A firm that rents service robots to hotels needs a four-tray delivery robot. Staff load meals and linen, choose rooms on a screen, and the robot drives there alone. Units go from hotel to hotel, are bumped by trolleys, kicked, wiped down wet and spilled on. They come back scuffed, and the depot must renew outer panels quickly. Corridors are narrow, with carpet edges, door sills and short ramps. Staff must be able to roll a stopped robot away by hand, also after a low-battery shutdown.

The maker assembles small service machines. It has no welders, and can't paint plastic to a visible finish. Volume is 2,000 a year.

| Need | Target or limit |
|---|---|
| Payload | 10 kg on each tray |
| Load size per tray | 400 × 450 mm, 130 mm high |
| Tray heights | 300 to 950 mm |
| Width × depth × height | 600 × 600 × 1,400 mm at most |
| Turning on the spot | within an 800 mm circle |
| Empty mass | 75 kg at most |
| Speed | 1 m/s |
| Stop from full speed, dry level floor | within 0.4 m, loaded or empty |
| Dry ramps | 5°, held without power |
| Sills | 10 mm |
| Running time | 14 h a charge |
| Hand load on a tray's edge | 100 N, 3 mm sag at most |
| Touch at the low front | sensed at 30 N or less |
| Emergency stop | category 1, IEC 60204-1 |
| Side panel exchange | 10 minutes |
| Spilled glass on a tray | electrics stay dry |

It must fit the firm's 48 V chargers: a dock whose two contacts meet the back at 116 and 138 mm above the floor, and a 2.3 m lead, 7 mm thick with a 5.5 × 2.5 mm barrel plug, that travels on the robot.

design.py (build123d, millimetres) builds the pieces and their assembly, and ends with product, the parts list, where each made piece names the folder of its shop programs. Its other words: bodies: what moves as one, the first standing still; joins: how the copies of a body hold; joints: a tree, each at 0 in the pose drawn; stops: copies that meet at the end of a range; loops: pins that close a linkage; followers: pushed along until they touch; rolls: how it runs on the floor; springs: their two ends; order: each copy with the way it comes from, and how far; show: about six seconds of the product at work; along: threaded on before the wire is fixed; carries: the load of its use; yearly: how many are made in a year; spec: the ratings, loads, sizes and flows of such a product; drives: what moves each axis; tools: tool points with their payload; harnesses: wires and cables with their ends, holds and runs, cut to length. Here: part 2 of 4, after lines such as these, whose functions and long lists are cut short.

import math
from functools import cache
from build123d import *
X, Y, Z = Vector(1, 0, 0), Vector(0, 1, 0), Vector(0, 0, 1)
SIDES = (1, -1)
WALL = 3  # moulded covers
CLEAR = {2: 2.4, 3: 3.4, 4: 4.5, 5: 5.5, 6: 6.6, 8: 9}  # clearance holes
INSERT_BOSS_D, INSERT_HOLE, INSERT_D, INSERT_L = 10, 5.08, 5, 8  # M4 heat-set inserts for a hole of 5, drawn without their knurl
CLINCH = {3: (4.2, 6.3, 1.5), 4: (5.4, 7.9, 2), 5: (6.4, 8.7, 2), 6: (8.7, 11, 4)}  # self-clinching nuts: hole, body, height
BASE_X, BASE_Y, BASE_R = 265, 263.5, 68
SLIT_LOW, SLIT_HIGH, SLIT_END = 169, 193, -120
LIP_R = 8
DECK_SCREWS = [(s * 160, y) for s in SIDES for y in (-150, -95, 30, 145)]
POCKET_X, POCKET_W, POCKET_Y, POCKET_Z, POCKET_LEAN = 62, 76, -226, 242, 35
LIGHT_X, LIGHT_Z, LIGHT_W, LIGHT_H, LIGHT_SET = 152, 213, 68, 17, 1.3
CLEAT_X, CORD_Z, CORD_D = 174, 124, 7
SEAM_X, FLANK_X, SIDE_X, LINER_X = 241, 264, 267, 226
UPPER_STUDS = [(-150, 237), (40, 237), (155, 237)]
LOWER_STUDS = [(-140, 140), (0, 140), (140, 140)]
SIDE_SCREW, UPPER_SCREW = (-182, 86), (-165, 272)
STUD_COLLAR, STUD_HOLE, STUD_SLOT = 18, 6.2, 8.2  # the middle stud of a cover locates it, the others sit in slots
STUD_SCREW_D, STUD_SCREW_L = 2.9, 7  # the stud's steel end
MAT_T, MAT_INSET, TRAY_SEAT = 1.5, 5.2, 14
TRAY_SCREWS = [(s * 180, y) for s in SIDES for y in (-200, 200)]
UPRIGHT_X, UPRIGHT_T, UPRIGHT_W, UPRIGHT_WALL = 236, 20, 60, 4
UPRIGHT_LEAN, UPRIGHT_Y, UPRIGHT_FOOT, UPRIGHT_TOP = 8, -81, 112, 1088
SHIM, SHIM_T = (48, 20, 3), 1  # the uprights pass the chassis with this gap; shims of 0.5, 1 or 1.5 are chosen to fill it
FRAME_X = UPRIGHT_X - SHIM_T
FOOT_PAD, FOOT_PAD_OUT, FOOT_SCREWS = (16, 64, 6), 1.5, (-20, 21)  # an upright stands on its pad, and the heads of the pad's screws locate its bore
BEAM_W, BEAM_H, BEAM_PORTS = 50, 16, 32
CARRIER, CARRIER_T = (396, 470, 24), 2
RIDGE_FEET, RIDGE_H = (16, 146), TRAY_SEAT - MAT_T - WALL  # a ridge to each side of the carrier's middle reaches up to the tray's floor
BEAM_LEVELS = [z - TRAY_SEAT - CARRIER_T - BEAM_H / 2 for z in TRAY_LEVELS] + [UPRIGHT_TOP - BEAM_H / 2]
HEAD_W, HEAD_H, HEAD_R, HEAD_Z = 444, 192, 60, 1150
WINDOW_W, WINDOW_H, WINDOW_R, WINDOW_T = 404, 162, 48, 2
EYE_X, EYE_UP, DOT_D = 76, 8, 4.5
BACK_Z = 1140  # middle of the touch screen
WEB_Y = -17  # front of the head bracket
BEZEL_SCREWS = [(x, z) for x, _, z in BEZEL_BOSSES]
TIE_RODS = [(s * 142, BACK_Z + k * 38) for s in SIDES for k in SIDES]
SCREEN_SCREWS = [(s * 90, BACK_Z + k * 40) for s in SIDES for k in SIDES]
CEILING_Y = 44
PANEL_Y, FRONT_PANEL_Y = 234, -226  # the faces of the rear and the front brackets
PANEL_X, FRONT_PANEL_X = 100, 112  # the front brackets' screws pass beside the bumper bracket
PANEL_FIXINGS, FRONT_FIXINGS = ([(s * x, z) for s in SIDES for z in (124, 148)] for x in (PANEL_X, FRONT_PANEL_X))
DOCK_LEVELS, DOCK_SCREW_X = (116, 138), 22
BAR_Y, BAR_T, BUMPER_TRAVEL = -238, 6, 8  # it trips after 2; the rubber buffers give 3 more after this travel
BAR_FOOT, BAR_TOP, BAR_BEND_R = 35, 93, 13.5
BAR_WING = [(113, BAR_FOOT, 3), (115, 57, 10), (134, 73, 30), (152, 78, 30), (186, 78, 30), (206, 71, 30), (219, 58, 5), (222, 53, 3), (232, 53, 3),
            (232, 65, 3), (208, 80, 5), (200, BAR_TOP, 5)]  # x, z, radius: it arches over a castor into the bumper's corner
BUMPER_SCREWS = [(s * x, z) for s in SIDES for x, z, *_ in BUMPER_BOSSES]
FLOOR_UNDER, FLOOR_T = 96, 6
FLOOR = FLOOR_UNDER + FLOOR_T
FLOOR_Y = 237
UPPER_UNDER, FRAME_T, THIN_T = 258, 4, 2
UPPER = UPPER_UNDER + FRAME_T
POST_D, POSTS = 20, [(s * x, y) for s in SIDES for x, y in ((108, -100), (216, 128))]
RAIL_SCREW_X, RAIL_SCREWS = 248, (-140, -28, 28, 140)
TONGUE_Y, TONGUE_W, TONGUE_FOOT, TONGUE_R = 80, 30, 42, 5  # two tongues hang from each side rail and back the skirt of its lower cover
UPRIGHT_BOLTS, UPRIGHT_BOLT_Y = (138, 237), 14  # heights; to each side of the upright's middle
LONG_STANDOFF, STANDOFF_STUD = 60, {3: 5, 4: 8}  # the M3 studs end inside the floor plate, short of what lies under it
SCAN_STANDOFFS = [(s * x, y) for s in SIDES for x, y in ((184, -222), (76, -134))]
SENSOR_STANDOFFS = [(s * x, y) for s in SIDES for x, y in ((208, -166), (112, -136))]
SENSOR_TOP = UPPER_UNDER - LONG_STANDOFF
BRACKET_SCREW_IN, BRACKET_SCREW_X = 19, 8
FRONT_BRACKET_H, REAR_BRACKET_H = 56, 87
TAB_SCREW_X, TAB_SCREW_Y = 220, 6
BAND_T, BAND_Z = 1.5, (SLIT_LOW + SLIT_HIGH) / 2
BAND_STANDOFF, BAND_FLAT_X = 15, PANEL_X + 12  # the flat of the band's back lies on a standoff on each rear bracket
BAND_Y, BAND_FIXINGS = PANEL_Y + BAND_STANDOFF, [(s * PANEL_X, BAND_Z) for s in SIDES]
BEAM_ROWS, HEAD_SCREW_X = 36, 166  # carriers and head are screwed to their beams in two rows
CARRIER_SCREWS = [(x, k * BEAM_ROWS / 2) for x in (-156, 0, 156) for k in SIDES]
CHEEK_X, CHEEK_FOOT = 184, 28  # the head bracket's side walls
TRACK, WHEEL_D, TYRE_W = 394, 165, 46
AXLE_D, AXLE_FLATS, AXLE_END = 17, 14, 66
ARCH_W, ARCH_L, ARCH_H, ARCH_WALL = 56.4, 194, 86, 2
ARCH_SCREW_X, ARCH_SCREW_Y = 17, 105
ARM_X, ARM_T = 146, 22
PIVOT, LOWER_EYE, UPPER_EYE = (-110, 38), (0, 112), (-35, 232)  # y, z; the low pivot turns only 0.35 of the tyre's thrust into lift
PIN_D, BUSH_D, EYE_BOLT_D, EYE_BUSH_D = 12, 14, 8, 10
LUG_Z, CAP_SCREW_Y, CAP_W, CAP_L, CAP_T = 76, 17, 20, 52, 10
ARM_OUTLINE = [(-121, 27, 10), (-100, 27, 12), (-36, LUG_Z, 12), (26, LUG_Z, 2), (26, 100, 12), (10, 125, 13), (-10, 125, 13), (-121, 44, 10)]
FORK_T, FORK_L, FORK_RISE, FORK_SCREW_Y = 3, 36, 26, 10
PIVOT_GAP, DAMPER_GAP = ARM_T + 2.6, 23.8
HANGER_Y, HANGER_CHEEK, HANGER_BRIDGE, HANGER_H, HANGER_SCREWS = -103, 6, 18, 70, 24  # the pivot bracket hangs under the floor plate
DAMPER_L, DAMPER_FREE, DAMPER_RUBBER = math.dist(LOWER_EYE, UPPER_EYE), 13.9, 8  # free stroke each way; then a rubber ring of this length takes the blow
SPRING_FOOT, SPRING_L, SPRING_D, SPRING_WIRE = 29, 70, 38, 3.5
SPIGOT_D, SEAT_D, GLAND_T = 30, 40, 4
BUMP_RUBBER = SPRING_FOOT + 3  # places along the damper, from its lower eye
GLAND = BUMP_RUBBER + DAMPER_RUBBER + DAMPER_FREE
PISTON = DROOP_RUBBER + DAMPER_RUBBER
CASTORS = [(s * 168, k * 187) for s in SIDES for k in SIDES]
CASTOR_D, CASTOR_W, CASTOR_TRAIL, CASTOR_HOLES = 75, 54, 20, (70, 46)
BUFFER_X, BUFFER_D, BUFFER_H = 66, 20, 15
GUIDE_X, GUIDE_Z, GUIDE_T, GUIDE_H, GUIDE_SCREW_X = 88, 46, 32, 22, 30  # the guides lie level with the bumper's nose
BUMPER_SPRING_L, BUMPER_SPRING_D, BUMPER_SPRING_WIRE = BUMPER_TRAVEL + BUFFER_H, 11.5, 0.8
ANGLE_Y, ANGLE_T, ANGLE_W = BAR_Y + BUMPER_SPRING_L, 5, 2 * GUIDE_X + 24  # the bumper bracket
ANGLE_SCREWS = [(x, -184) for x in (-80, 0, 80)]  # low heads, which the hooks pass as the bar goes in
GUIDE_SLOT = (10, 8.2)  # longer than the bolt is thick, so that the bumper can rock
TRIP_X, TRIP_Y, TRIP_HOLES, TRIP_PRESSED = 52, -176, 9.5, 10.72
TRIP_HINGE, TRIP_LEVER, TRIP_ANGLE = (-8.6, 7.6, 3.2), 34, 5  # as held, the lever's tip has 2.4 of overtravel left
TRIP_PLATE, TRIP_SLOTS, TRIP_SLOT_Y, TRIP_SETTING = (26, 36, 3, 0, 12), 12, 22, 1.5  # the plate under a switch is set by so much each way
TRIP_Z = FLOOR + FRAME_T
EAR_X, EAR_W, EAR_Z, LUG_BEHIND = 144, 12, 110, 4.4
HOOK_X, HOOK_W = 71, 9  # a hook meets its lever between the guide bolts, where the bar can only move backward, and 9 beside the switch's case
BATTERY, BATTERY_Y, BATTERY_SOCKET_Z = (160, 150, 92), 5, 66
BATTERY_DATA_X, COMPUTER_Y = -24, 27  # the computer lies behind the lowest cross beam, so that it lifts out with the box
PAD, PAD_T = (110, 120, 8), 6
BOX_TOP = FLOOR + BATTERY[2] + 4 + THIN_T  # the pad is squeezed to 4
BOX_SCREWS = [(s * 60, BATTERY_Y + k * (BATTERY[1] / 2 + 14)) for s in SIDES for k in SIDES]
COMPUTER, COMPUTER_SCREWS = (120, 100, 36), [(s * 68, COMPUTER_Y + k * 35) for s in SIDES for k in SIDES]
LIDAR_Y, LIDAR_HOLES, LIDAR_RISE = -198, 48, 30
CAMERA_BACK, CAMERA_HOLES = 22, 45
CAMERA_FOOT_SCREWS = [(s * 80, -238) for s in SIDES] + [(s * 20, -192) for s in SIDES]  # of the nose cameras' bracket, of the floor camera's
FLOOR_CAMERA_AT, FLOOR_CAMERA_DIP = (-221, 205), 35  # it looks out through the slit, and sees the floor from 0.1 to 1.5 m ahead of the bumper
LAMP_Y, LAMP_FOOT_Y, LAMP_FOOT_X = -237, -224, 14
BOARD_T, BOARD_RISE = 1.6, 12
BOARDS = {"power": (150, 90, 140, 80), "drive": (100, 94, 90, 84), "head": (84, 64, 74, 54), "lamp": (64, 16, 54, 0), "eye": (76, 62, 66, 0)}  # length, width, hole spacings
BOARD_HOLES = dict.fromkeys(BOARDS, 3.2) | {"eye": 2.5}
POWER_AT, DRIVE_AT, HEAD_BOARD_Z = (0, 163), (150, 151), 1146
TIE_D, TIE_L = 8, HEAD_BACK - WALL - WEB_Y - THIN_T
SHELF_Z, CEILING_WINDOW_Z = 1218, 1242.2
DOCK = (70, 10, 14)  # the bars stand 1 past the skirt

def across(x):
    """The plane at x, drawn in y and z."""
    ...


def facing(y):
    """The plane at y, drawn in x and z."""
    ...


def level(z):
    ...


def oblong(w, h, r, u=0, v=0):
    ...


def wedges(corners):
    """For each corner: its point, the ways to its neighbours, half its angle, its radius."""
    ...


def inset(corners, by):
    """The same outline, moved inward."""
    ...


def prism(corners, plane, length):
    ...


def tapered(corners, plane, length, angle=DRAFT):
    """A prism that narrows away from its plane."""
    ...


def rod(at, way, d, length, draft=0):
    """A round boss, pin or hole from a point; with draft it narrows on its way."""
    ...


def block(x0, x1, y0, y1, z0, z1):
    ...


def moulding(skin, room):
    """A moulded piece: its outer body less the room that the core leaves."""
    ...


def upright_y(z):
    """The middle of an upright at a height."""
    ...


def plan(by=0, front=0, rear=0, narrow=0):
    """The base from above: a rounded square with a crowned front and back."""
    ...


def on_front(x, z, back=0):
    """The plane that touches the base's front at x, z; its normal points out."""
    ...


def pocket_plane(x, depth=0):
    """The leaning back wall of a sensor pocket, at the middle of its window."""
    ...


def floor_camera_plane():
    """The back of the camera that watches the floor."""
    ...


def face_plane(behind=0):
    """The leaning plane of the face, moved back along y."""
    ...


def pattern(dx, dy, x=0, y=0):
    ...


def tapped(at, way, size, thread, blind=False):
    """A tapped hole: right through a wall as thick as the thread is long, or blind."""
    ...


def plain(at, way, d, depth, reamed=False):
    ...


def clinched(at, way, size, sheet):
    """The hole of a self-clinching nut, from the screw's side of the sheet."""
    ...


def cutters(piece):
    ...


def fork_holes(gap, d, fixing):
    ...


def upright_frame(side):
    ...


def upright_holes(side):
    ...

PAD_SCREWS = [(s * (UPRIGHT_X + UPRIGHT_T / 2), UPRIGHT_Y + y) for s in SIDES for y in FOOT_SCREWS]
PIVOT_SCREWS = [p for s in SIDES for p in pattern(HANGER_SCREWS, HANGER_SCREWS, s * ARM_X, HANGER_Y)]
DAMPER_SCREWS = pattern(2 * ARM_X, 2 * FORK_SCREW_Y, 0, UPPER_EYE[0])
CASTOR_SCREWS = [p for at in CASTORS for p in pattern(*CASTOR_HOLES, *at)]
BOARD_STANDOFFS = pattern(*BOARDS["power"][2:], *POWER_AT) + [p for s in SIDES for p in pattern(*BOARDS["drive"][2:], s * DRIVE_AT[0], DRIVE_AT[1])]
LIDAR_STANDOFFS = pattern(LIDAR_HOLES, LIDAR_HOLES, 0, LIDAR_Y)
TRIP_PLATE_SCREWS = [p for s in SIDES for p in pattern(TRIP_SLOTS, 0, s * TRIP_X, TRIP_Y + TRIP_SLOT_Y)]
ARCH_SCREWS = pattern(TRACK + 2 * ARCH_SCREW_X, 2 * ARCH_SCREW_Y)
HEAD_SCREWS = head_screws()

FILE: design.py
BRACKET_SCREWS = [p for s in SIDES for x, y in ((PANEL_X, PANEL_Y - BRACKET_SCREW_IN), (FRONT_PANEL_X, FRONT_PANEL_Y + BRACKET_SCREW_IN)) for p in pattern(2 * BRACKET_SCREW_X, 0, s * x, y)]
TAB_SCREWS, UPPER_TAB_SCREWS = (pattern(2 * TAB_SCREW_X, 2 * TAB_SCREW_Y, 0, y) for y, _ in (SIDE_SCREW, UPPER_SCREW))
LAMP_FOOT_SCREWS = [p for s in SIDES for p in pattern(2 * LAMP_FOOT_X, 0, s * LIGHT_X, LAMP_FOOT_Y)]
HEAD_STANDOFFS = pattern(*BOARDS["head"][2:], 0, HEAD_BOARD_Z)
CEILING_SCREWS = pattern(30, 0, 0, CEILING_Y)
DRILLED = {
    "Floor plate": [tapped((x, y, FLOOR), -Z, size, FLOOR_T) for size, points in (
        (3, BOARD_STANDOFFS + LIDAR_STANDOFFS), (4, SCAN_STANDOFFS + BOX_SCREWS + TAB_SCREWS + TRIP_PLATE_SCREWS + ARCH_SCREWS), (6, PAD_SCREWS),
        (5, CASTOR_SCREWS + BRACKET_SCREWS + [(s * RAIL_SCREW_X, y) for s in SIDES for y in RAIL_SCREWS])) for x, y in points]
    + [plain((x, y, FLOOR), -Z, 5.3, FLOOR_T) for x, y in PIVOT_SCREWS],
    "Upper plate": [tapped((x, y, UPPER), -Z, 4, FRAME_T) for x, y in DECK_SCREWS + SENSOR_STANDOFFS + UPPER_TAB_SCREWS]
    + [clinched((s * FRAME_X, upright_y(UPRIGHT_BOLTS[1]) + k * UPRIGHT_BOLT_Y, UPRIGHT_BOLTS[1]), -X * s, 6, FRAME_T) for s in SIDES for k in SIDES],
    "Side rail": [plain((RAIL_SCREW_X - FRAME_X, y, 0), Z, 6, FRAME_T) for y in RAIL_SCREWS] + [plain((x - FRAME_X, s * y, 0), Z, 7, FRAME_T) for x, y in PAD_SCREWS[:2] for s in SIDES]
    + [clinched((0, s * upright_y(UPRIGHT_BOLTS[0]) + k * UPRIGHT_BOLT_Y, UPRIGHT_BOLTS[0] - FLOOR), -X, 6, FRAME_T) for s in SIDES for k in SIDES],
    "Switch plate": [tapped((x, y, FRAME_T), -Z, 2, FRAME_T) for x, y in pattern(TRIP_HOLES, 0)],
    "Rear bracket": [tapped((0, 0, z - FLOOR), -Y, 4, FRAME_T) for _, z in PANEL_FIXINGS[:2] + BAND_FIXINGS[:1]],
    "Cover tab": [clinched((0, 0, SIDE_SCREW[1] - FLOOR_UNDER), -X, 4, THIN_T)],
    "Post": [tapped((0, 0, 0), Z, 6, 14, True), tapped((0, 0, UPPER_UNDER - FLOOR), -Z, 6, 14, True)],
    "Tie rod": [tapped((0, 0, 0), Z, 4, 10, True), tapped((0, 0, TIE_L), -Z, 4, 10, True)],
    "Sensor deck": [clinched((x, y, SENSOR_TOP), -Z, 3, THIN_T) for x, y in CAMERA_FOOT_SCREWS + LAMP_FOOT_SCREWS],
    "Floor camera bracket": [plain((s * CAMERA_HOLES / 2, *FLOOR_CAMERA_AT), -floor_camera_plane().z_dir, CLEAR[3], THIN_T) for s in SIDES],
    "Lamp bracket": [clinched((s * BOARDS["lamp"][2] / 2, 0, LIGHT_Z - SENSOR_TOP), Y, 3, THIN_T) for s in SIDES],
    "Battery box": [clinched((x, y, BOX_TOP), -Z, 3, THIN_T) for x, y in COMPUTER_SCREWS],
    "Pivot bracket": [tapped((x, y, 0), -Z, 5, 12, True) for x, y in pattern(HANGER_SCREWS, HANGER_SCREWS)]
    + [plain((PIVOT_GAP / 2 + HANGER_CHEEK, PIVOT[0] - HANGER_Y, PIVOT[1] - FLOOR_UNDER), -X, PIN_D, PIVOT_GAP + 2 * HANGER_CHEEK, reamed=True)],
    "Foot pad": [plain((-FOOT_PAD_OUT, y, FOOT_PAD[2] / 2), -Z, 6.4, FOOT_PAD[2]) for y in FOOT_SCREWS],
    "Tray carrier": [clinched((x, y, 0), -Z, 4, CARRIER_T) for x, y in TRAY_SCREWS],
    "Damper bracket": fork_holes(DAMPER_GAP, EYE_BOLT_D, CLINCH[5][0]),
    "Swing arm": [tapped((0, k * CAP_SCREW_Y, LUG_Z), Z, 6, 13, True) for k in SIDES],
    "Bumper bar": [tapped((s * GUIDE_X, 0, GUIDE_Z), -Y, 6, BAR_T) for s in SIDES],
    "Bumper guide": [tapped((s * GUIDE_SCREW_X, -GUIDE_T / 2, 0), Y, 5, 17, True) for s in SIDES] + [plain((s * BUFFER_X, -GUIDE_T / 2, 0), Y, 7.5, GUIDE_T) for s in SIDES],
    "Bumper bracket": [tapped((x, y, FLOOR_UNDER), -Z, 6, ANGLE_T) for x, y in ANGLE_SCREWS] + [tapped((s * BUFFER_X, ANGLE_Y, GUIDE_Z), Y, 6, ANGLE_T) for s in SIDES],
    "Axle cap": [plain((0, k * CAP_SCREW_Y, 0), -Z, CLEAR[6], CAP_T) for k in SIDES],
    "Left upright": upright_holes(1),
    "Right upright": upright_holes(-1),
    "Cross beam": [tapped((s * UPRIGHT_X, k * BEAM_PORTS / 2, 0), -X * s, 5, 15, True) for s in SIDES for k in SIDES]
    + [tapped((x, y, BEAM_H / 2), -Z, 4, 10, True) for x, y in CARRIER_SCREWS] + [plain((x, y, BEAM_H / 2), -Z, 5, BEAM_H) for x, y in pattern(2 * HEAD_SCREW_X, BEAM_ROWS)],
    "Head bracket": [clinched((x, y, UPRIGHT_TOP), Z, 4, THIN_T) for x, y in HEAD_SCREWS]
    + [clinched((x, WEB_Y, z), Y, 3, THIN_T) for x, z in HEAD_STANDOFFS] + [clinched((x, y, SHELF_Z), -Z, 3, THIN_T) for x, y in CEILING_SCREWS],
    "Dock contact": [tapped((s * DOCK_SCREW_X, 0, 0), Z, 3, 6.6, True) for s in (-1, 0, 1)],
}


# ---------------------------------------------------------------- chassis and frame


def folded(points, t, plane, length, radii=None):
    """Bent sheet: its middle line runs through points on the plane; inside radius one thickness, unless radii gives the middle line's."""
    line = [(*p, r) for p, r in zip(points, [0, *(radii or [1.5 * t] * (len(points) - 2)), 0])]
    sides = []
    for hand in (t / 2, -t / 2):
        side = []
        for k, (p, a, b, half, r) in enumerate(wedges(line)):
            turn = hand * math.copysign(1, b.cross(a).Z)
            q = p + ((a + b).normalized() * turn / math.sin(half) if r else Z.cross(-a if k else b) * hand)
            side.append((q.X, q.Y, r and r - turn))
        sides.append(side)
    return prism(sides[0] + sides[1][::-1], plane, length)


def holes_down(points, z, d, depth):
    return [rod((x, y, z), -Z, d, depth) for x, y in points]


def stud_holes(plane, points, depth, slotted):
    """Holes for snap studs through a sheet on the plane; slotted says which of them are slots."""
    shapes = [SlotOverall(STUD_SLOT, STUD_HOLE) if slot else Circle(STUD_HOLE / 2) for slot in slotted]
    return [Solid.extrude((plane * Pos(*point) * shape).face(), plane.z_dir * depth) for point, shape in zip(points, shapes)]


def turned(points):
    """A body of revolution about z from (radius, z)."""
    with BuildPart() as body:
        with BuildSketch(Plane.XZ):
            Polygon(*points, align=None)
        revolve(axis=Axis.Z)
    return body.part


def ring(bore, d, z0, z1):
    return turned([(bore / 2, z0), (d / 2, z0), (d / 2, z1), (bore / 2, z1)])


def make_floor_plate():
    notch = [(EAR_X + s * EAR_W, deep - FLOOR_Y, 3) for s, deep in ((-1, 0), (-1, 19), (1, 19), (1, 0))]  # for an ear of the bumper bar
    side = [*notch, (205, -FLOOR_Y, 10), (UPRIGHT_X + UPRIGHT_T, -166, 10), (UPRIGHT_X + UPRIGHT_T, 154, 10), (238, 162, 10), (212, FLOOR_Y - 12, 10), (195, FLOOR_Y, 10)]
    well = [(224, -92), (224, 92), (88, 92), (88, -16), (112, -16), (112, -74), (168, -74), (168, -92)]
    with BuildPart() as plate:
        add(prism(side + [(-x, y, r) for x, y, r in side[::-1]], level(FLOOR_UNDER), FLOOR_T))
        add([prism([(s * x, y, 8) for x, y in well], level(FLOOR_UNDER), FLOOR_T) for s in SIDES], mode=Mode.SUBTRACT)
        add(holes_down(POSTS, FLOOR, CLEAR[6], FLOOR_T), mode=Mode.SUBTRACT)
        add(holes_down(ANGLE_SCREWS, FLOOR, 7, FLOOR_T), mode=Mode.SUBTRACT)
        add(cutters("Floor plate"), mode=Mode.SUBTRACT)
    return plate.part


def make_upper_plate():
    x, z = FRAME_X - FRAME_T / 2, UPPER - FRAME_T / 2
    studs = stud_holes(across(-250), UPPER_STUDS, 500, (1, 0, 1))
    with BuildPart() as plate:
        add(folded([(-x, 224), (-x, z), (x, z), (x, 224)], FRAME_T, facing(194), 372))
        add(prism(oblong(184, 288, 12, 0, 26), level(UPPER_UNDER), FRAME_T), mode=Mode.SUBTRACT)  # box and battery lift out here, behind the lowest cross beam
        add(holes_down(POSTS, UPPER, 7, FRAME_T) + holes_down(DAMPER_SCREWS, UPPER, 6, FRAME_T), mode=Mode.SUBTRACT)
        add(studs + cutters("Upper plate"), mode=Mode.SUBTRACT)
    return plate.part


def make_side_rail():
    studs = stud_holes(across(-FRAME_T), [(y, z - FLOOR) for y, z in LOWER_STUDS], FRAME_T, (1, 0, 1))
    heel, x = (-FRAME_T / 2, FRAME_T / 2), SIDE_X - WALL - FRAME_X - FRAME_T / 2
    tongue = [(FRAME_T, FRAME_T / 2), (x, FRAME_T / 2), (x, TONGUE_FOOT - FLOOR)]
    with BuildPart() as rail:
        add(folded([(-FRAME_T / 2, 54), heel, (UPRIGHT_T + SHIM_T, FRAME_T / 2)], FRAME_T, facing(152), 304))
        add([folded(tongue, FRAME_T, facing(s * TONGUE_Y + TONGUE_W / 2), TONGUE_W) for s in SIDES])
        fillet(rail.edges().filter_by(Axis.X).group_by(Axis.Z)[0], TONGUE_R)
        add(studs + cutters("Side rail"), mode=Mode.SUBTRACT)
    return rail.part


def make_foot_pad():
    with BuildPart() as pad:
        Box(*FOOT_PAD)
        add(cutters("Foot pad"), mode=Mode.SUBTRACT)
    return pad.part


def make_upright_shim():
    with BuildPart() as shim:
        with BuildSketch():
            RectangleRounded(*SHIM)
            with GridLocations(2 * UPRIGHT_BOLT_Y, 0, 2, 1):
                Circle(4, mode=Mode.SUBTRACT)
        extrude(amount=SHIM_T)
    return shim.part


def panel_bracket(height, holes):
    with BuildPart() as bracket:
        add(folded([(-FRAME_T / 2, height), (-FRAME_T / 2, FRAME_T / 2), (-28, FRAME_T / 2)], FRAME_T, across(-16), 32))
        add(holes_down(pattern(2 * BRACKET_SCREW_X, 0, 0, -BRACKET_SCREW_IN), FRAME_T, CLEAR[5], FRAME_T) + holes, mode=Mode.SUBTRACT)
    return bracket.part


def make_front_bracket():
    return panel_bracket(FRONT_BRACKET_H, stud_holes(facing(0), [(0, z - FLOOR) for _, z in PANEL_FIXINGS[:2]], FRAME_T, (1, 1)))


def make_rear_bracket():
    return panel_bracket(REAR_BRACKET_H, cutters("Rear bracket"))


def make_cover_tab():
    with BuildPart() as tab:
        add(folded([(-THIN_T / 2, -18), (-THIN_T / 2, -THIN_T / 2), (-29, -THIN_T / 2)], THIN_T, facing(13), 26))
        add(holes_down(pattern(0, 2 * TAB_SCREW_Y, TAB_SCREW_X - SEAM_X), 0, CLEAR[4], THIN_T) + cutters("Cover tab"), mode=Mode.SUBTRACT)
    return tab.part


def spacer(piece, d, length):
    with BuildPart() as bar:
        Cylinder(d / 2, length, align=(Align.CENTER, Align.CENTER, Align.MIN))
        chamfer(bar.edges().filter_by(GeomType.CIRCLE), 0.5)
        add(cutters(piece), mode=Mode.SUBTRACT)
    return bar.part


def make_post():
    return spacer("Post", POST_D, UPPER_UNDER - FLOOR)


def make_tie_rod():
    return spacer("Tie rod", TIE_D, TIE_L)


def make_scan_floor():
    """Floor and back wall of the lidar slit."""
    z = FLOOR + LONG_STANDOFF + THIN_T / 2
    with BuildPart() as sheet:
        add(folded([(-270, z), (SLIT_END - THIN_T / 2, z), (SLIT_END - THIN_T / 2, SENSOR_TOP - THIN_T - 1)], THIN_T, across(1 - SEAM_X), 2 * SEAM_X - 2))
        add(prism(plan(LIP_R), level(100), 200), mode=Mode.INTERSECT)
        add(holes_down(SCAN_STANDOFFS, z + 1, CLEAR[5], THIN_T) + holes_down([(0, LIDAR_Y)], z + 1, 60, THIN_T), mode=Mode.SUBTRACT)
    return sheet.part


def make_sensor_deck():
    """Ceiling of the lidar slit; it carries depth cameras and lights."""
    with BuildPart() as sheet:
        add(prism(plan(6), level(SENSOR_TOP), -THIN_T))
        add(block(-UPRIGHT_X, UPRIGHT_X, -300, SLIT_END, 0, 300), mode=Mode.INTERSECT)
        add(prism(oblong(70, 80, 3, 0, FLOOR_CAMERA_AT[0] - 32), level(SENSOR_TOP), -THIN_T), mode=Mode.SUBTRACT)  # the floor camera dips through it
        add(holes_down(SENSOR_STANDOFFS, SENSOR_TOP, CLEAR[5], THIN_T) + cutters("Sensor deck"), mode=Mode.SUBTRACT)
    return sheet.part


def make_waist_band():
    """The dark strip that closes the slit along the sides and the back."""
    left, _, right = plan(BASE_X - UPRIGHT_X - UPRIGHT_T - BAND_T / 2)[3:]
    corners = [left, *((s * BAND_FLAT_X, BAND_Y + BAND_T / 2, 1.5 * BAND_T) for s in SIDES), right]
    x = corners[0][0]
    with BuildPart() as band:
        add(folded([(x, SLIT_END), *(c[:2] for c in corners), (-x, SLIT_END)], BAND_T, level(SLIT_LOW + 0.5), SLIT_HIGH - SLIT_LOW - 1, [c[2] for c in corners]))
        add([rod((-270, upright_y(BAND_Z) + k * UPRIGHT_BOLT_Y, BAND_Z), X, CLEAR[5], 540) for k in SIDES], mode=Mode.SUBTRACT)
        add([rod((u, BAND_Y, z), Y, CLEAR[5], BAND_T) for u, z in BAND_FIXINGS], mode=Mode.SUBTRACT)
    return band.part


def make_camera_bracket():
    seat = pocket_plane(0, CAMERA_BACK + THIN_T / 2)
    z = SENSOR_TOP + THIN_T / 2
    top, heel = seat.origin + seat.y_dir * 14, seat.origin - seat.y_dir * (seat.origin.Z - z) / seat.y_dir.Z
    with BuildPart() as bracket:
        add(folded([(-246, z), (heel.Y, z), (top.Y, top.Z)], THIN_T, across(-100), 200))
        for s in SIDES:
            with BuildSketch(pocket_plane(s * POCKET_X, CAMERA_BACK)):
                RectangleRounded(22, 13, 3)
                with GridLocations(CAMERA_HOLES, 0, 2, 1):
                    Circle(CLEAR[3] / 2)
            extrude(amount=-THIN_T, mode=Mode.SUBTRACT)
        add(block(-36, 36, -250, -190, SENSOR_TOP, z + 3), mode=Mode.SUBTRACT)  # it bridges the floor camera
        add(prism(oblong(72, 40, 0, 0, -42), seat.offset(-THIN_T), 2 * THIN_T), mode=Mode.SUBTRACT)
        add(holes_down(CAMERA_FOOT_SCREWS[:2], z + 1, 3.6, THIN_T), mode=Mode.SUBTRACT)
    return bracket.part


def make_floor_camera_bracket():
    seat = floor_camera_plane().offset(-THIN_T / 2)
    z = SENSOR_TOP + THIN_T / 2
    top, heel = seat.origin + seat.y_dir * 7, seat.origin - seat.y_dir * (seat.origin.Z - z) / seat.y_dir.Z
    with BuildPart() as bracket:
        add(folded([(-186, z), (heel.Y, z), (top.Y, top.Z)], THIN_T, across(-30), 60))
        add(prism(oblong(22, 40, 2, 0, heel.Y - 12), level(SENSOR_TOP), 30), mode=Mode.SUBTRACT)  # room for the plug
        add(holes_down(CAMERA_FOOT_SCREWS[2:], z + 1, 3.6, THIN_T) + cutters("Floor camera bracket"), mode=Mode.SUBTRACT)
    return bracket.part


def make_lamp_bracket():
    with BuildPart() as bracket:
        add(folded([(THIN_T / 2, 22), (THIN_T / 2, THIN_T / 2), (20, THIN_T / 2)], THIN_T, across(-33), 66))
        add(prism(oblong(45, 30, 2, 0, 22), facing(THIN_T), THIN_T), mode=Mode.SUBTRACT)  # room for the plug
        add(holes_down(pattern(2 * LAMP_FOOT_X, 0, 0, LAMP_FOOT_Y - LAMP_Y), THIN_T, 3.6, THIN_T) + cutters("Lamp bracket"), mode=Mode.SUBTRACT)
    return bracket.part


def make_battery_box():
    half_x, half_y, top, foot = BATTERY[0] / 2 + 1.5, BATTERY[1] / 2 + 1.5, BOX_TOP - THIN_T / 2, FLOOR + THIN_T / 2
    hat = [(-half_y - 20, foot), (-half_y, foot), (-half_y, top), (half_y, top), (half_y, foot), (half_y + 20, foot)]
    with BuildPart() as box:
        add(folded([(y + BATTERY_Y, z) for y, z in hat], THIN_T, across(6 - half_x), 2 * half_x - 12))
        add(folded([(-half_x, top - 40), (-half_x, top), (half_x, top), (half_x, top - 40)], THIN_T, facing(BATTERY_Y + half_y - 6), 2 * half_y - 12))
        add(prism(oblong(76, 24, 4, 0, FLOOR + BATTERY_SOCKET_Z), facing(BATTERY_Y + half_y + 2), 4), mode=Mode.SUBTRACT)  # the pack's sockets
        add(holes_down(BOX_SCREWS, FLOOR + THIN_T, CLEAR[5], THIN_T) + cutters("Battery box"), mode=Mode.SUBTRACT)
    return box.part


def make_battery_pad():
    with BuildPart() as pad:
        with BuildSketch():
            RectangleRounded(*PAD)
        extrude(amount=PAD_T)
    return pad.part


def upright(piece, side):
    frame = upright_frame(side)
    with BuildPart() as tube:
        with BuildSketch(level(-UPRIGHT_W)):
            Rectangle(UPRIGHT_T, UPRIGHT_W)
            Rectangle(UPRIGHT_T - 2 * UPRIGHT_WALL, UPRIGHT_W - 2 * UPRIGHT_WALL, mode=Mode.SUBTRACT)
        extrude(amount=UPRIGHT_TOP)
        for z, keep in ((UPRIGHT_FOOT, Keep.TOP), (UPRIGHT_TOP, Keep.BOTTOM)):  # both ends lie level in the robot
            split(bisect_by=Plane(frame.location.inverse() * level(z).location), keep=keep)
        add(cutters(piece), mode=Mode.SUBTRACT)
    return tube.part


def make_left_upright():
    return upright("Left upright", 1)


def make_right_upright():
    return upright("Right upright", -1)


BEAM_VOIDS = [oblong(6, 9, 0, s * 8) for s in SIDES]


def make_cross_beam():
    with BuildPart() as beam:
        add(prism(oblong(BEAM_W, BEAM_H, 0), across(-UPRIGHT_X), 2 * UPRIGHT_X))
        add([prism(void, across(-UPRIGHT_X), 2 * UPRIGHT_X) for void in BEAM_VOIDS] + cutters("Cross beam"), mode=Mode.SUBTRACT)
    return beam.part


def make_tray_carrier():
    """Two ridges run its whole length and carry the tray's overhang. One sheet for all four levels: it has holes for each place of the beam."""
    inner, outer = RIDGE_FEET
    low, high = -CARRIER_T / 2, RIDGE_H - CARRIER_T / 2
    half = [(inner, low), (inner + RIDGE_H, high), (outer - RIDGE_H, high), (outer, low), (CARRIER[0] / 2, low)]
    with BuildPart() as sheet:
        add(folded([(-x, z) for x, z in half[::-1]] + half, CARRIER_T, facing(CARRIER[1] / 2), CARRIER[1]))
        add(prism(oblong(*CARRIER), level(-2 * CARRIER_T), 2 * TRAY_SEAT), mode=Mode.INTERSECT)
        add(holes_down([(x, upright_y(z) + y) for x, y in CARRIER_SCREWS for z in BEAM_LEVELS[:4]], 0, CLEAR[5], CARRIER_T) + cutters("Tray carrier"), mode=Mode.SUBTRACT)
    return sheet.part

def make_head_bracket():
    """A web between two cheeks; each cheek is a gusset, and stands on the top beam with a foot that is bent inward."""
    web, foot, shelf, cheek = WEB_Y + THIN_T / 2, UPRIGHT_TOP + THIN_T / 2, SHELF_Z - THIN_T / 2, CHEEK_X - THIN_T / 2
    toe, heel = (upright_y(BEAM_LEVELS[4]) - s * BEAM_W / 2 for s in SIDES)
    low, high, lip, half = UPRIGHT_TOP + 4 * THIN_T, SHELF_Z - 4 * THIN_T, WEB_Y + 19, CHEEK_X - 5 * THIN_T
    with BuildPart() as bracket:
        add(folded([(lip, foot), (web, foot), (web, shelf), (62, shelf)], THIN_T, across(-half), 2 * half))
        add([prism([(s * half, lip, 0), (s * 200, lip, 0), (s * 200, 90, 0), (s * 76, 90, 0), (s * 76, 20, 10)], level(high), 20) for s in SIDES], mode=Mode.SUBTRACT)
        add(folded([(-cheek, lip), (-cheek, web), (cheek, web), (cheek, lip)], THIN_T, level(low), high - low))
        for s in SIDES:
            add(prism([(lip, low, 0), (heel, low, 0), (heel, low + 16, 10), (lip, high, 0)], across(s * CHEEK_X), -s * THIN_T))
            add(folded([(s * cheek, low), (s * cheek, foot), (s * (CHEEK_X - CHEEK_FOOT), foot)], THIN_T, facing(heel), heel - toe))
        add([prism(oblong(52, 56, 8, s * EYE_X, HEAD_Z), facing(WEB_Y), -THIN_T) for s in SIDES], mode=Mode.SUBTRACT)
        add([rod((x, WEB_Y, z), Y, 5, THIN_T) for x, z in BEZEL_SCREWS + TIE_RODS] + cutters("Head bracket"), mode=Mode.SUBTRACT)
    return bracket.part


def make_ceiling_window():
    with BuildPart() as pane:
        with BuildSketch():
            Circle(6.9)
        extrude(amount=2)
    return pane.part


def make_dock_contact():
    with BuildPart() as bar:
        Box(*DOCK, align=(Align.CENTER, Align.CENTER, Align.MIN))
        add(cutters("Dock contact"), mode=Mode.SUBTRACT)
    return bar.part


def circuit_board(kind):
    length, width, *spacing = BOARDS[kind]
    with BuildPart() as board:
        with BuildSketch():
            Rectangle(length, width)
            with Locations(pattern(*spacing)):
                Circle(BOARD_HOLES[kind] / 2, mode=Mode.SUBTRACT)
        extrude(amount=BOARD_T)
    return board.part


def make_power_board():
    return circuit_board("power")


def make_drive_board():
    return circuit_board("drive")


def make_head_board():
    return circuit_board("head")


def make_lamp_board():
    return circuit_board("lamp")


def make_eye_board():
    return circuit_board("eye")


# ---------------------------------------------------------------- suspension and bumper guide


def make_swing_arm():
    with BuildPart() as arm:
        add(prism(ARM_OUTLINE, across(-ARM_T / 2), ARM_T))
        with BuildSketch(Plane.YZ):
            with Locations(PIVOT):
                Circle(BUSH_D / 2)
            with Locations(LOWER_EYE):
                Circle(EYE_BUSH_D / 2)
        extrude(amount=ARM_T, both=True, mode=Mode.SUBTRACT)
        chamfer([edge for edge in arm.edges().filter_by(GeomType.CIRCLE) if edge.is_closed], 0.4)
        add(block(-ARM_T, ARM_T, -AXLE_D / 2 - 0.05, AXLE_D / 2 + 0.05, 0, (WHEEL_D + AXLE_FLATS) / 2), mode=Mode.SUBTRACT)  # seat of the axle's flat
        add(cutters("Swing arm"), mode=Mode.SUBTRACT)
    return arm.part


def make_axle_cap():
    with BuildPart() as cap:
        Box(CAP_W, CAP_L, CAP_T, align=(Align.CENTER, Align.CENTER, Align.MAX))
        add(cutters("Axle cap"), mode=Mode.SUBTRACT)
    return cap.part


def make_damper_bracket():
    x, top = (DAMPER_GAP + FORK_T) / 2, FORK_RISE + 13
    with BuildPart() as bracket:
        add(folded([(-x, top), (-x, FORK_T / 2), (x, FORK_T / 2), (x, top)], FORK_T, facing(FORK_L / 2), FORK_L))
        fillet(bracket.edges().filter_by(Axis.X).group_by(Axis.Z)[-1], 12)
        add(cutters("Damper bracket"), mode=Mode.SUBTRACT)
    return bracket.part


def hanger_section():
    """The extruded fork of the pivot bracket, in x and z, with a lead-in at its mouth."""
    inner = PIVOT_GAP / 2
    half = [(inner + HANGER_CHEEK, 0), (inner + HANGER_CHEEK, -HANGER_H), (inner + 1, -HANGER_H), (inner, 1 - HANGER_H), (inner, -HANGER_BRIDGE - 1), (inner - 1, -HANGER_BRIDGE)]
    return half + [(-x, z) for x, z in half[::-1]]


def make_pivot_bracket():
    with BuildPart() as bracket:
        with BuildSketch(Plane.XZ):
            Polygon(*hanger_section(), align=None)
        extrude(amount=FORK_L / 2, both=True)
        add(cutters("Pivot bracket"), mode=Mode.SUBTRACT)
    return bracket.part


PIN_GRIP = PIVOT_GAP + 2 * HANGER_CHEEK + 0.4
PIN_PROFILE = [(0, -3), (8, -3), (8, 0), (PIN_D / 2 - 0.02, 0), (PIN_D / 2 - 0.02, PIN_GRIP), (4.5, PIN_GRIP), (4.5, PIN_GRIP + 1.15),
               (PIN_D / 2 - 0.02, PIN_GRIP + 1.15), (PIN_D / 2 - 0.02, PIN_GRIP + 3.2), (PIN_D / 2 - 0.82, PIN_GRIP + 4), (0, PIN_GRIP + 4)]


def make_pivot_pin():
    return turned(PIN_PROFILE)


def arch_body(wall):
    half = ARCH_L / 2
    with BuildPart() as body:
        add(prism(inset([(-half - 0.5, -10, 0), (half + 0.5, -10, 0), (half - 4, ARCH_H, 76), (4 - half, ARCH_H, 76)], wall), across(-ARCH_W), 2 * ARCH_W))
        add(tapered(oblong(ARCH_W - 2 * wall, 2 * ARCH_L, 0), level(-wall / 4), ARCH_H + 2), mode=Mode.INTERSECT)
        fillet([edge for edge in body.edges() if edge.center().Z > 1 and abs(edge.center().X) > 1], 4 - wall)
    return body.part


def wheel_arch_form():
    """It shuts a drive tyre off from the electronics bay; x points out of the robot, and z = 0 lies on the floor plate."""
    with BuildPart() as skin:
        add([arch_body(0), tapered(oblong(16, 2 * ARCH_SCREW_Y + 14, 5, ARCH_SCREW_X), level(0), ARCH_WALL, 3)])
        add(holes_down(pattern(0, 2 * ARCH_SCREW_Y, ARCH_SCREW_X), ARCH_WALL, 5, ARCH_WALL), mode=Mode.SUBTRACT)
    with BuildPart() as room:
        add([arch_body(ARCH_WALL), tapered(oblong(20, 62, 0, -ARCH_W / 2), level(-0.5), 25, 12)])  # the hub rises into this notch
    return skin.part, room.part


def make_wheel_arch():
    return moulding(*wheel_arch_form())


def make_suspension_spring():
    return ring(SPRING_D - 2 * SPRING_WIRE, SPRING_D, 0, SPRING_L)


def make_bumper_spring():
    return ring(BUMPER_SPRING_D - 2 * BUMPER_SPRING_WIRE, BUMPER_SPRING_D, 0, BUMPER_SPRING_L)


def make_bumper_bar():
    """It backs the bumper from corner to corner. Two ears reach back over the floor plate, and their hooks hold the switches' levers until the bumper gives.
    A lug on each ear lies behind a standoff: struck at one corner, the bar turns about the other side's, so its far end doesn't swing out."""
    inner, outer, hook = EAR_X - EAR_W / 2, EAR_X + EAR_W / 2, TRIP_Y + TRIP_PRESSED - BAR_Y
    post_x, lug = SCAN_STANDOFFS[0][0], SCAN_STANDOFFS[0][1] + LUG_BEHIND - BAR_Y
    with BuildPart() as bar:
        add(folded([(-BAR_T / 2, BAR_TOP), (-BAR_T / 2, EAR_Z), (hook + HOOK_W, EAR_Z)], BAR_T, across(-outer), 2 * outer, [BAR_BEND_R + BAR_T / 2]))
        add(prism(oblong(2 * inner, 200, 3, 0, hook - 100), level(BAR_TOP), 30), mode=Mode.SUBTRACT)
        add(block(-HOOK_X, HOOK_X, hook, hook + HOOK_W, FLOOR, 130), mode=Mode.SUBTRACT)
        add([block(s * outer, s * (post_x + 7), lug, lug + EAR_W, EAR_Z - BAR_T / 2, EAR_Z + BAR_T / 2) for s in SIDES])
        add(prism(BAR_WING + [(-x, z, r) for x, z, r in BAR_WING[::-1]], facing(0), BAR_T))
        add([rod((x, 0, z), -Y, CLEAR[5], BAR_T) for x, z in BUMPER_SCREWS] + cutters("Bumper bar"), mode=Mode.SUBTRACT)
    return bar.part


def make_bumper_bracket():
    """It carries guide and buffers, and takes a blow from the height of the bumper's nose into the floor plate."""
    y, z = ANGLE_Y + ANGLE_T / 2, FLOOR_UNDER - ANGLE_T / 2
    with BuildPart() as bracket:
        add(folded([(y, GUIDE_Z - 12), (y, z), (ANGLE_Y + 59, z)], ANGLE_T, across(-ANGLE_W / 2), ANGLE_W))
        add([rod((s * GUIDE_SCREW_X, ANGLE_Y, GUIDE_Z), Y, CLEAR[5], ANGLE_T) for s in SIDES] + cutters("Bumper bracket"), mode=Mode.SUBTRACT)
        add([rod((x, ANGLE_Y, z), Y, 10, ANGLE_T) for x, z in BUMPER_SCREWS if abs(x) < GUIDE_X], mode=Mode.SUBTRACT)  # for the driver
        with BuildSketch(facing(ANGLE_Y)), Locations(pattern(2 * GUIDE_X, 0, 0, GUIDE_Z)):
            SlotOverall(GUIDE_SLOT[0] + 0.8, GUIDE_SLOT[1] + 0.8)
        extrude(amount=-ANGLE_T, mode=Mode.SUBTRACT)
    return bracket.part


def make_switch_plate():
    """It carries a bumper switch, and is slid on its slots until the switch lets go after 2 of the bumper's travel."""
    with BuildPart() as plate:
        add(prism(oblong(*TRIP_PLATE), level(0), FRAME_T))
        with BuildSketch(), Locations(pattern(TRIP_SLOTS, 0, 0, TRIP_SLOT_Y)):
            SlotCenterToCenter(2 * TRIP_SETTING, CLEAR[4], rotation=90)
        extrude(amount=FRAME_T, mode=Mode.SUBTRACT)
        add(cutters("Switch plate"), mode=Mode.SUBTRACT)
    return plate.part


GUIDE = (ANGLE_W, GUIDE_T, GUIDE_H)


def make_bumper_guide():
    with BuildPart() as guide:
        Box(*GUIDE)
        with BuildSketch(facing(0)), Locations(pattern(2 * GUIDE_X, 0)):
            SlotOverall(*GUIDE_SLOT)
        extrude(amount=GUIDE_T, both=True, mode=Mode.SUBTRACT)
        add(cutters("Bumper guide"), mode=Mode.SUBTRACT)
    return guide.part


# ---------------------------------------------------------------- hub motor (bought; z is its axis, pointing out of the robot)


def make_hub_motor_axle():
    shoulder = ARM_X + ARM_T / 2 - TRACK / 2
    with BuildPart() as axle:
        add(turned([(0, -14), (4.5, -14), (4.5, -AXLE_END), (8, -AXLE_END), (AXLE_D / 2, 0.5 - AXLE_END), (AXLE_D / 2, -12), (11, -12), (11, 10), (AXLE_D / 2, 10), (AXLE_D / 2, 20), (0, 20)]))
        add([block(s * AXLE_FLATS / 2, s * 10, -10, 10, -AXLE_END, shoulder) for s in SIDES], mode=Mode.SUBTRACT)
    return axle.part


@cache
def make_hub_motor_stator():
    with BuildPart() as stator:
        with BuildSketch():
            Circle(40)
            with PolarLocations(48, 27):
                Rectangle(18, 5)
        extrude(amount=11, both=True)
        add([ring(0, 71, -4, 11), ring(0, 71, -11, -8), ring(0, 22, -8, -4)], mode=Mode.SUBTRACT)
    return stator.part


def make_hub_motor_brake():
    """Magnet, sprung armature and end plate, on the stator's web; the disc between them turns with the rotor's hub."""
    return turned([(11, -4), (35, -4), (35, 17), (23, 17), (23, 15), (32.5, 15), (32.5, 12), (23, 12), (23, 9.5), (11, 9.5)])


def make_hub_motor_windings():
    with BuildPart() as coils:
        with PolarLocations(48, 27):
            Box(12, 9.2, 30)
        add(ring(82, 88, -15, -12))  # the star point and the phase leads
        add(make_hub_motor_stator(), mode=Mode.SUBTRACT)
    return coils.part


def make_hub_motor_magnets():
    with BuildPart() as magnets:
        with BuildSketch():
            Circle(64)
            Circle(60, mode=Mode.SUBTRACT)
            with PolarLocations(59.2, 30):
                Rectangle(3, 10.5)
        extrude(amount=12, both=True)
    return magnets.part


def make_hub_motor_rotor():
    return turned([(0, 24), (24, 24), (30, 21), (68, 21), (68, -18), (64, -18), (64, 18), (22, 18), (22, 10), (17.5, 10), (17.5, 20), (15, 20), (15, 21), (0, 21)])


def make_hub_motor_cover():
    with BuildPart() as cover:
        add(turned([(9, -25), (24, -25), (30, -21), (68, -21), (68, -18), (22, -18), (22, -12), (17.5, -12), (17.5, -22), (15, -22), (15, -23), (9, -23)]))
        with Locations((0, 0, -22)), PolarLocations(63, 6):
            Cylinder(3, 2)  # heads of its screws
    return cover.part


def make_hub_motor_tyre():
    with BuildPart() as tyre:
        Cylinder(WHEEL_D / 2, TYRE_W)
        fillet(tyre.edges().filter_by(GeomType.CIRCLE), 8)
        add([ring(0, 136, -30, 30)] + [ring(WHEEL_D - 4, 200, z - 1, z + 1) for z in (-7, 7)], mode=Mode.SUBTRACT)
    return tyre.part


# ---------------------------------------------------------------- other bought parts


def make_castor_mount():
    with BuildPart() as mount:
        with BuildSketch():
            RectangleRounded(60, 84, 4)
            with GridLocations(*CASTOR_HOLES[::-1], 2, 2):
                Circle(3, mode=Mode.SUBTRACT)
        extrude(amount=-2)
        add([ring(0, 43.2, -9, 0), ring(0, 10, -42.75, 0)])  # ball race and swivel pin
    return mount.part


def make_castor_hood():
    axle = Vector(CASTOR_TRAIL, 0, CASTOR_D / 2 - FLOOR_UNDER)
    with BuildPart() as hood:
        with BuildSketch(Plane.XZ), Locations((axle.X, axle.Z)):
            Circle(CASTOR_D / 2 + 3)
            Rectangle(3 * CASTOR_D, 3 * CASTOR_D, rotation=35, align=(Align.CENTER, Align.MAX), mode=Mode.SUBTRACT)
        extrude(amount=CASTOR_W / 2 - 0.5, both=True)
        add([ring(0, 22, -46.7, -9.2), rod(axle - Y * 9.5, Y, 45, 19)])
        add([rod(axle + Y * s * 9.5, Y * s, CASTOR_D + 2, 22) for s in SIDES], mode=Mode.SUBTRACT)
        add([ring(0, 10.2, -42.95, 0), rod(axle - Y * 27, Y, 8.2, 54)], mode=Mode.SUBTRACT)
    return hood.part


def make_castor_wheels():
    with BuildPart() as wheel:
        add(ring(0, CASTOR_D, 9.8, CASTOR_W / 2))
        fillet(wheel.edges().filter_by(GeomType.CIRCLE), 2.5)
        add(ring(18, 54, CASTOR_W / 2 - 1.5, CASTOR_W / 2), mode=Mode.SUBTRACT)
        add(ring(0, 8, 0, 10))
        mirror(about=Plane.XY)
    return wheel.part


def make_damper_body():
    """Cylinder with the upper eye; the origin is the lower eye. Spring and threaded collar pass over this eye."""
    top, chamber = SPRING_FOOT + SPRING_L + 8, PISTON + 3 + DAMPER_FREE + DAMPER_RUBBER - 1
    with BuildPart() as body:
        add(turned([(4.05, GLAND), (12, GLAND), (12, top - 22), (SPIGOT_D / 2, top - 19), (SPIGOT_D / 2, top), (6.5, top), (6.5, DAMPER_L), (0, DAMPER_L),
                    (0, chamber), (10, chamber), (10, GLAND + GLAND_T), (4.05, GLAND + GLAND_T)]))
        add(rod((0.2 - DAMPER_GAP / 2, 0, DAMPER_L), X, 15, DAMPER_GAP - 0.4))
        add(rod((-20, 0, DAMPER_L), X, EYE_BOLT_D + 0.05, 40), mode=Mode.SUBTRACT)
    return body.part


def make_damper_collar():
    """The spring's upper seat; a hook spanner turns it to set the load on the wheel."""
    with BuildPart() as collar:
        add(ring(SPIGOT_D, SEAT_D + 2, 0, 6))
        with PolarLocations(SEAT_D / 2 + 1, 6):
            Box(3, 4, 12, mode=Mode.SUBTRACT)
    return collar.part


def make_damper_rod():
    with BuildPart() as body:
        add(prism(oblong(20, 36, 9, 0, 8), across(-DAMPER_GAP / 2 - FORK_T), DAMPER_GAP + 2 * FORK_T))
        add([block(-ARM_T / 2 - 1.2, ARM_T / 2 + 1.2, -20, 20, -20, 21), rod((-20, 0, 0), X, EYE_BOLT_D, 40)], mode=Mode.SUBTRACT)
        add(turned([(0, 25), (SEAT_D / 2, 26), (SEAT_D / 2, SPRING_FOOT), (SPIGOT_D / 2, SPRING_FOOT), (SPIGOT_D / 2, BUMP_RUBBER), (4, BUMP_RUBBER),
                    (4, PISTON), (9.95, PISTON), (9.95, PISTON + 3), (0, PISTON + 3)]))
    return body.part


def make_bush(bore, length, flange):
    return turned([(bore / 2 + 0.02, 1), (flange / 2, 1), (flange / 2, 0), (bore / 2 + 1, 0), (bore / 2 + 1, 1.8 - length), (bore / 2 + 0.55, 1 - length), (bore / 2 + 0.02, 1 - length)])


def hexagon(flats, z0, z1):
    with BuildPart() as bar:
        with BuildSketch(level(z0)):
            RegularPolygon(flats / 2, 6, major_radius=False, rotation=30)
        extrude(amount=z1 - z0)
    return bar.part


def make_screw(standard, d, length):
    """ISO4762 cap, ISO7380 button or TAPPING pan head; it bears on z = 0."""
    r = d / 2
    head, high = {"ISO4762": ({2: 3.8, 4: 7, 5: 8.5, 6: 10}.get(d), d), "ISO7380": (1.9 * d, 0.55 * d), "TAPPING": (1.9 * d, 0.83 * d)}[standard]
    tip = [(0.2 * r, -length), (r, 0.8 * d - length)] if standard == "TAPPING" else [(0.76 * r, -length), (r, 0.12 * d - length)]
    crown = {"ISO4762": [(1, 0.9), (0.9, 1)], "ISO7380": [(1, 0.15), (0.9, 0.4), (0.4, 1)], "TAPPING": [(1, 0.58), (0.65, 1)]}[standard]
    with BuildPart() as screw:
        add(turned([(0, -length), *tip, (r, 0), (head / 2, 0), *((head / 2 * u, high * v) for u, v in crown), (0, high)]))
        if standard == "TAPPING":
            add([block(-a * d, a * d, -b * d, b * d, 0.46 * high, high) for a, b in ((0.45, 0.1), (0.1, 0.45))], mode=Mode.SUBTRACT)
        else:
            add(hexagon(d * (0.8 if standard == "ISO4762" else 0.62), 0.45 * high, high), mode=Mode.SUBTRACT)
    return screw.part


def make_shoulder_screw(length):
    r = EYE_BOLT_D / 2 - 0.015
    with BuildPart() as screw:
        add(turned([(0, -11), (2.5, -11), (3, -10.5), (3, -2.6), (2.29, -2.6), (2.29, 0), (r, 0), (r, length), (6.5, length), (6.5, length + 5.5), (0, length + 5.5)]))
        add(hexagon(4, length + 2.2, length + 6), mode=Mode.SUBTRACT)
    return screw.part


def make_nut(d, flats, high, collar=0):
    with BuildPart() as nut:
        add(hexagon(flats, 0, high))
        if collar:
            add(rod((0, 0, high), Z, flats - 0.6, collar, 20))
        add(ring(0, d, 0, high + collar), mode=Mode.SUBTRACT)
    return nut.part


def make_e_clip():
    with BuildPart() as clip:
        with BuildSketch():
            Circle(9.25)
            Circle(4.5, mode=Mode.SUBTRACT)
            Rectangle(10, 7.6, align=(Align.MIN, Align.CENTER), mode=Mode.SUBTRACT)
        extrude(amount=1.1)
    return clip.part


def make_standoff(d, length):
    with BuildPart() as standoff:
        add([hexagon({3: 5.5, 4: 7}[d], 0, length), ring(0, d, -STANDOFF_STUD[d], 0)])
        add(ring(0, d, length - 2 * d - 1, length), mode=Mode.SUBTRACT)
    return standoff.part


def make_clinch_nut(d):
    shank, body, high = CLINCH[d]
    return turned([(d / 2, -0.9), (shank / 2, -0.9), (shank / 2, 0), (body / 2, 0), (body / 2, high), (d / 2, high)])


def make_insert():
    return ring(4, INSERT_D, -INSERT_L, 0)


def make_snap_stud():
    """Its collar lies on the sheet at z = 0; the screw end is in the cover's boss. The 45 degree back of the barb draws it tight, and lets go under a pull."""
    grip = FRAME_T - 0.1
    with BuildPart() as stud:
        add(turned([(0, -grip - 5), (2.2, -grip - 5), (3.6, -grip - 1), (3.6, -grip - 0.6), (3, -grip), (3, 0), (0, 0)]))
        add(hexagon(10, 0, STUD_COLLAR))
        add([block(-1, 1, -5, 5, -20, 0), block(-5, 5, -1, 1, -20, 0), make_snap_stud_screw()], mode=Mode.SUBTRACT)
    return stud.part


def make_snap_stud_screw():
    """The steel thread-forming end; the stud is moulded round its head."""
    r = STUD_SCREW_D / 2
    with BuildPart() as screw:
        add(turned([(0, STUD_COLLAR - 4), (r, STUD_COLLAR - 4), (r, STUD_COLLAR + STUD_SCREW_L - 1), (r - 0.5, STUD_COLLAR + STUD_SCREW_L), (0, STUD_COLLAR + STUD_SCREW_L)]))
        add(hexagon(5, STUD_COLLAR - 7, STUD_COLLAR - 4))
    return screw.part


def make_tie_mount():
    with BuildPart() as mount:
        add([block(-9.5, 9.5, -9.5, 9.5, 0, 1.2), block(-4, 4, -4.5, 4.5, 0, 4.5)])
        add(block(-5, 5, -2.5, 2.5, 1.2, 3), mode=Mode.SUBTRACT)
    return mount.part


def make_battery():
    with BuildPart() as pack:
        Box(*BATTERY, align=(Align.CENTER, Align.CENTER, Align.MIN))
        fillet(pack.edges(), 4)
        add(prism(oblong(16, 8.6, 1, 0, BATTERY_SOCKET_Z), facing(BATTERY[1] / 2), 8.5), mode=Mode.SUBTRACT)  # XT60 socket
        add([rod((s * 3.6, BATTERY[1] / 2, BATTERY_SOCKET_Z), -Y, 5, 9) for s in SIDES])
        add(prism(oblong(7.7, 6, 0, BATTERY_DATA_X, BATTERY_SOCKET_Z), facing(BATTERY[1] / 2), 7), mode=Mode.SUBTRACT)  # data socket
    return pack.part


PORT_Z = 16
COMPUTER_PORTS = {"left camera": (44, -1, 13, 5.6), "right camera": (-44, -1, 13, 5.6), "floor camera": (22, -1, 13, 5.6), "lidar": (0, -1, 10.4, 5),
                  "supply": (44, 1, 8.4, 9), "can": (18, 1, 10.2, 6), "network": (-40, 1, 12, 7)}  # x, front or back, width, height


def make_navigation_computer():
    w, d, h = COMPUTER
    with BuildPart() as case:
        add([block(-w / 2, w / 2, -d / 2, d / 2, 0, h), block(-w / 2 - 15, w / 2 + 15, -44, 44, 0, 2)])
        add([block(x - 2.5, x + 2.5, -d, d, h - 7, h) for x in range(-52, 53, 8)], mode=Mode.SUBTRACT)  # fins
        add(holes_down([(x, y - COMPUTER_Y) for x, y in COMPUTER_SCREWS], 2, 3.8, 2), mode=Mode.SUBTRACT)
        add([prism(oblong(pw, ph, 0, x, PORT_Z), facing(end * d / 2), end * 13) for x, end, pw, ph in COMPUTER_PORTS.values()], mode=Mode.SUBTRACT)
    return case.part


def make_lidar():
    with BuildPart() as lidar:
        with BuildSketch():
            RectangleRounded(58, 58, 5)
            with GridLocations(LIDAR_HOLES, LIDAR_HOLES, 2, 2):
                Circle(1.8, mode=Mode.SUBTRACT)
        extrude(amount=2)
        add(turned([(0, 2), (28, 2), (28, 38), (26, 39), (26, 41), (27, 41), (25, 56), (23, 58), (0, 58)]))  # the scan plane lies 49 up
        add(block(-9, 9, 20, 30, 2, 16))
        add(block(-5.2, 5.2, 25, 30, 6.5, 11.5), mode=Mode.SUBTRACT)
    return lidar.part


def make_depth_camera():
    with BuildPart() as camera:
        with BuildSketch():
            RectangleRounded(64, 18, 5)
        extrude(amount=16)
        add(holes_down([(-18, 0), (0, 0), (18, 0)], 16, 8, 1) + holes_down(pattern(CAMERA_HOLES, 0), 6, 3, 6) + [block(-4.5, 4.5, -1.7, 1.7, 0, 7)], mode=Mode.SUBTRACT)
    return camera.part


def make_ceiling_camera():
    with BuildPart() as camera:
        add([block(-19, 19, -13, 13, 0, 2), block(-10, 10, -13, 13, 0, 11), ring(0, 13, 0, 22)])
        add(holes_down([(x, 0) for x, _ in CEILING_SCREWS], 2, 3.6, 2) + [block(-5.2, 5.2, 8, 13, 4, 9)], mode=Mode.SUBTRACT)
    return camera.part


PANEL_DEEP = 20
PANEL_PORTS = {"supply": (12, -25, 8, 6), "sound": (-16, -25, 12.4, 5), "camera": (0, 30, 10.4, 5), "network": (-50, -20, 12, 7)}  # x, z, width, height


def make_touch_panel():
    """Android computer with its 7-inch screen; the glass lies at y = 0 and looks backward."""
    with BuildPart() as panel:
        add([prism(oblong(166, 100, 3), facing(0), PANEL_DEEP), prism(oblong(190, 92, 3), facing(-9), 2)])
        add([rod((x, 0, z - BACK_Z), -Y, 3.6, 20) for x, z in SCREEN_SCREWS], mode=Mode.SUBTRACT)
        add([prism(oblong(w, h, 0, x, z), facing(-PANEL_DEEP), -13) for x, z, w, h in PANEL_PORTS.values()], mode=Mode.SUBTRACT)
    return panel.part


def make_speaker():
    return turned([(0, -1.5), (15.6, -0.7), (15.6, 0), (18, 0), (18, -1.5), (14.5, -3), (8, -3), (8, -5.5), (0, -5.5)])


def make_stop_button_head():
    with BuildPart() as head:
        add(ring(0, 30, 13, 27))
        fillet(head.edges().group_by(Axis.Z)[-1], 7)
        add(ring(0, 13.1, 4.2, 14))
    return head.part


def make_stop_button_contacts():
    with BuildPart() as contacts:
        add([block(-10, 10, -10, 10, -15.5, -9.5), block(-8.6, 8.6, -8.9, 8.9, -28, -15)])
        add([block(x - 1.4, x + 1.4, y - 0.25, y + 0.25, -34, -28) for x, y in pattern(8.8, 13.3)])
    return contacts.part


def make_trip_switch_case():
    with BuildPart() as case:
        add([block(-9.9, 9.9, -2.9, 7.3, 0, 6.4)] + [block(x - 0.25, x + 0.25, -9.3, 0, 1.6, 4.8) for x in (-8, 0.8, 8)])
        add(holes_down(pattern(TRIP_HOLES, 0), 6.4, 2.35, 6.4) + [rod((*TRIP_HINGE[:2], 1.3), Z, 1.3, 3.8)], mode=Mode.SUBTRACT)
    return case.part


def make_trip_switch_lever():
    with BuildPart() as lever:
        with Locations(Location(TRIP_HINGE, (0, 0, TRIP_ANGLE))):
            Cylinder(0.6, 3.6)
            Box(TRIP_LEVER, 0.3, 3.6, align=(Align.MIN, Align.CENTER, Align.CENTER))
    return lever.part


def make_main_switch_body():
    with BuildPart() as body:
        add(turned([(8.5, 2), (11, 2), (11.5, 0), (9.9, 0), (9.9, -2.5), (10.4, -2.5), (9.6, -8), (9.6, -14), (0, -14), (0, -9), (8.5, -9)]))
        add([block(-2.4, 2.4, y - 0.4, y + 0.4, -22, -14) for y in (-3.5, 3.5)] + [rod((-9, 0, 0), X, 2, 18)])
    return body.part


def make_main_switch_rocker():
    with BuildPart() as rocker:
        Sphere(8.3)
        split(bisect_by=Plane.XY.rotated((10, 0, 0)).offset(3.2), keep=Keep.BOTTOM)
        add(rod((-9, 0, 0), X, 2.1, 18), mode=Mode.SUBTRACT)
    return rocker.part


def make_charging_socket():
    with BuildPart() as socket:
        add(turned([(3.15, 2), (6.9, 2), (6.9, 0), (6, 0), (6, -14), (0, -14), (0, -1), (1.2, -1), (1.2, -9), (3.15, -9)]))  # takes a 5.5 x 2.5 barrel plug
        add([block(x - 0.2, x + 0.2, -1.2, 1.2, -18.5, -14) for x in (-3, 3)])
    return socket.part


# ---------------------------------------------------------------- where each copy stands


def pointing(at, way):
    return Plane(Vector(at), z_dir=Vector(way)).location


def standing(points, z, way=Z):
    return [pointing((x, y, z), way) for x, y in points]


def on_sides(x, points, out=1):
    return [pointing((s * x, y, z), X * s * out) for s in SIDES for y, z in points]


def on_face(y, points, way):
    return [pointing((x, y, z), way) for x, z in points]


def backward(x, y, z):
    return Plane((x, y, z), -X, Y).location


HERE = [Location()]
HUBS = [Plane((s * TRACK / 2, 0, WHEEL_D / 2), Z, X * s).location for s in SIDES]
DAMPER_WAY = (Vector(0, *UPPER_EYE) - Vector(0, *LOWER_EYE)).normalized()
DAMPERS = [Plane((s * ARM_X, *LOWER_EYE), X, DAMPER_WAY).location for s in SIDES]
SWIVELS = [Location((x, y, FLOOR_UNDER), (0, 0, 90)) for x, y in CASTORS]
BUFFERS = on_face(ANGLE_Y, pattern(2 * BUFFER_X, 0, 0, GUIDE_Z), Y)
TRIPS = [Plane((s * TRIP_X, TRIP_Y, TRIP_Z + 3.2), X * s, Z * s).offset(-3.2).location for s in SIDES]  # both levers point outward
EYES = [face_plane().offset(-WINDOW_T).location * Pos(s * EYE_X, EYE_UP) for s in SIDES]
CLEATS = [on_front(s * CLEAT_X, CORD_Z).location * Rot(0, 0, 90 - 90 * s) for s in SIDES]
CAMERAS = [pocket_plane(s * POCKET_X, CAMERA_BACK).location for s in SIDES] + [floor_camera_plane().location]
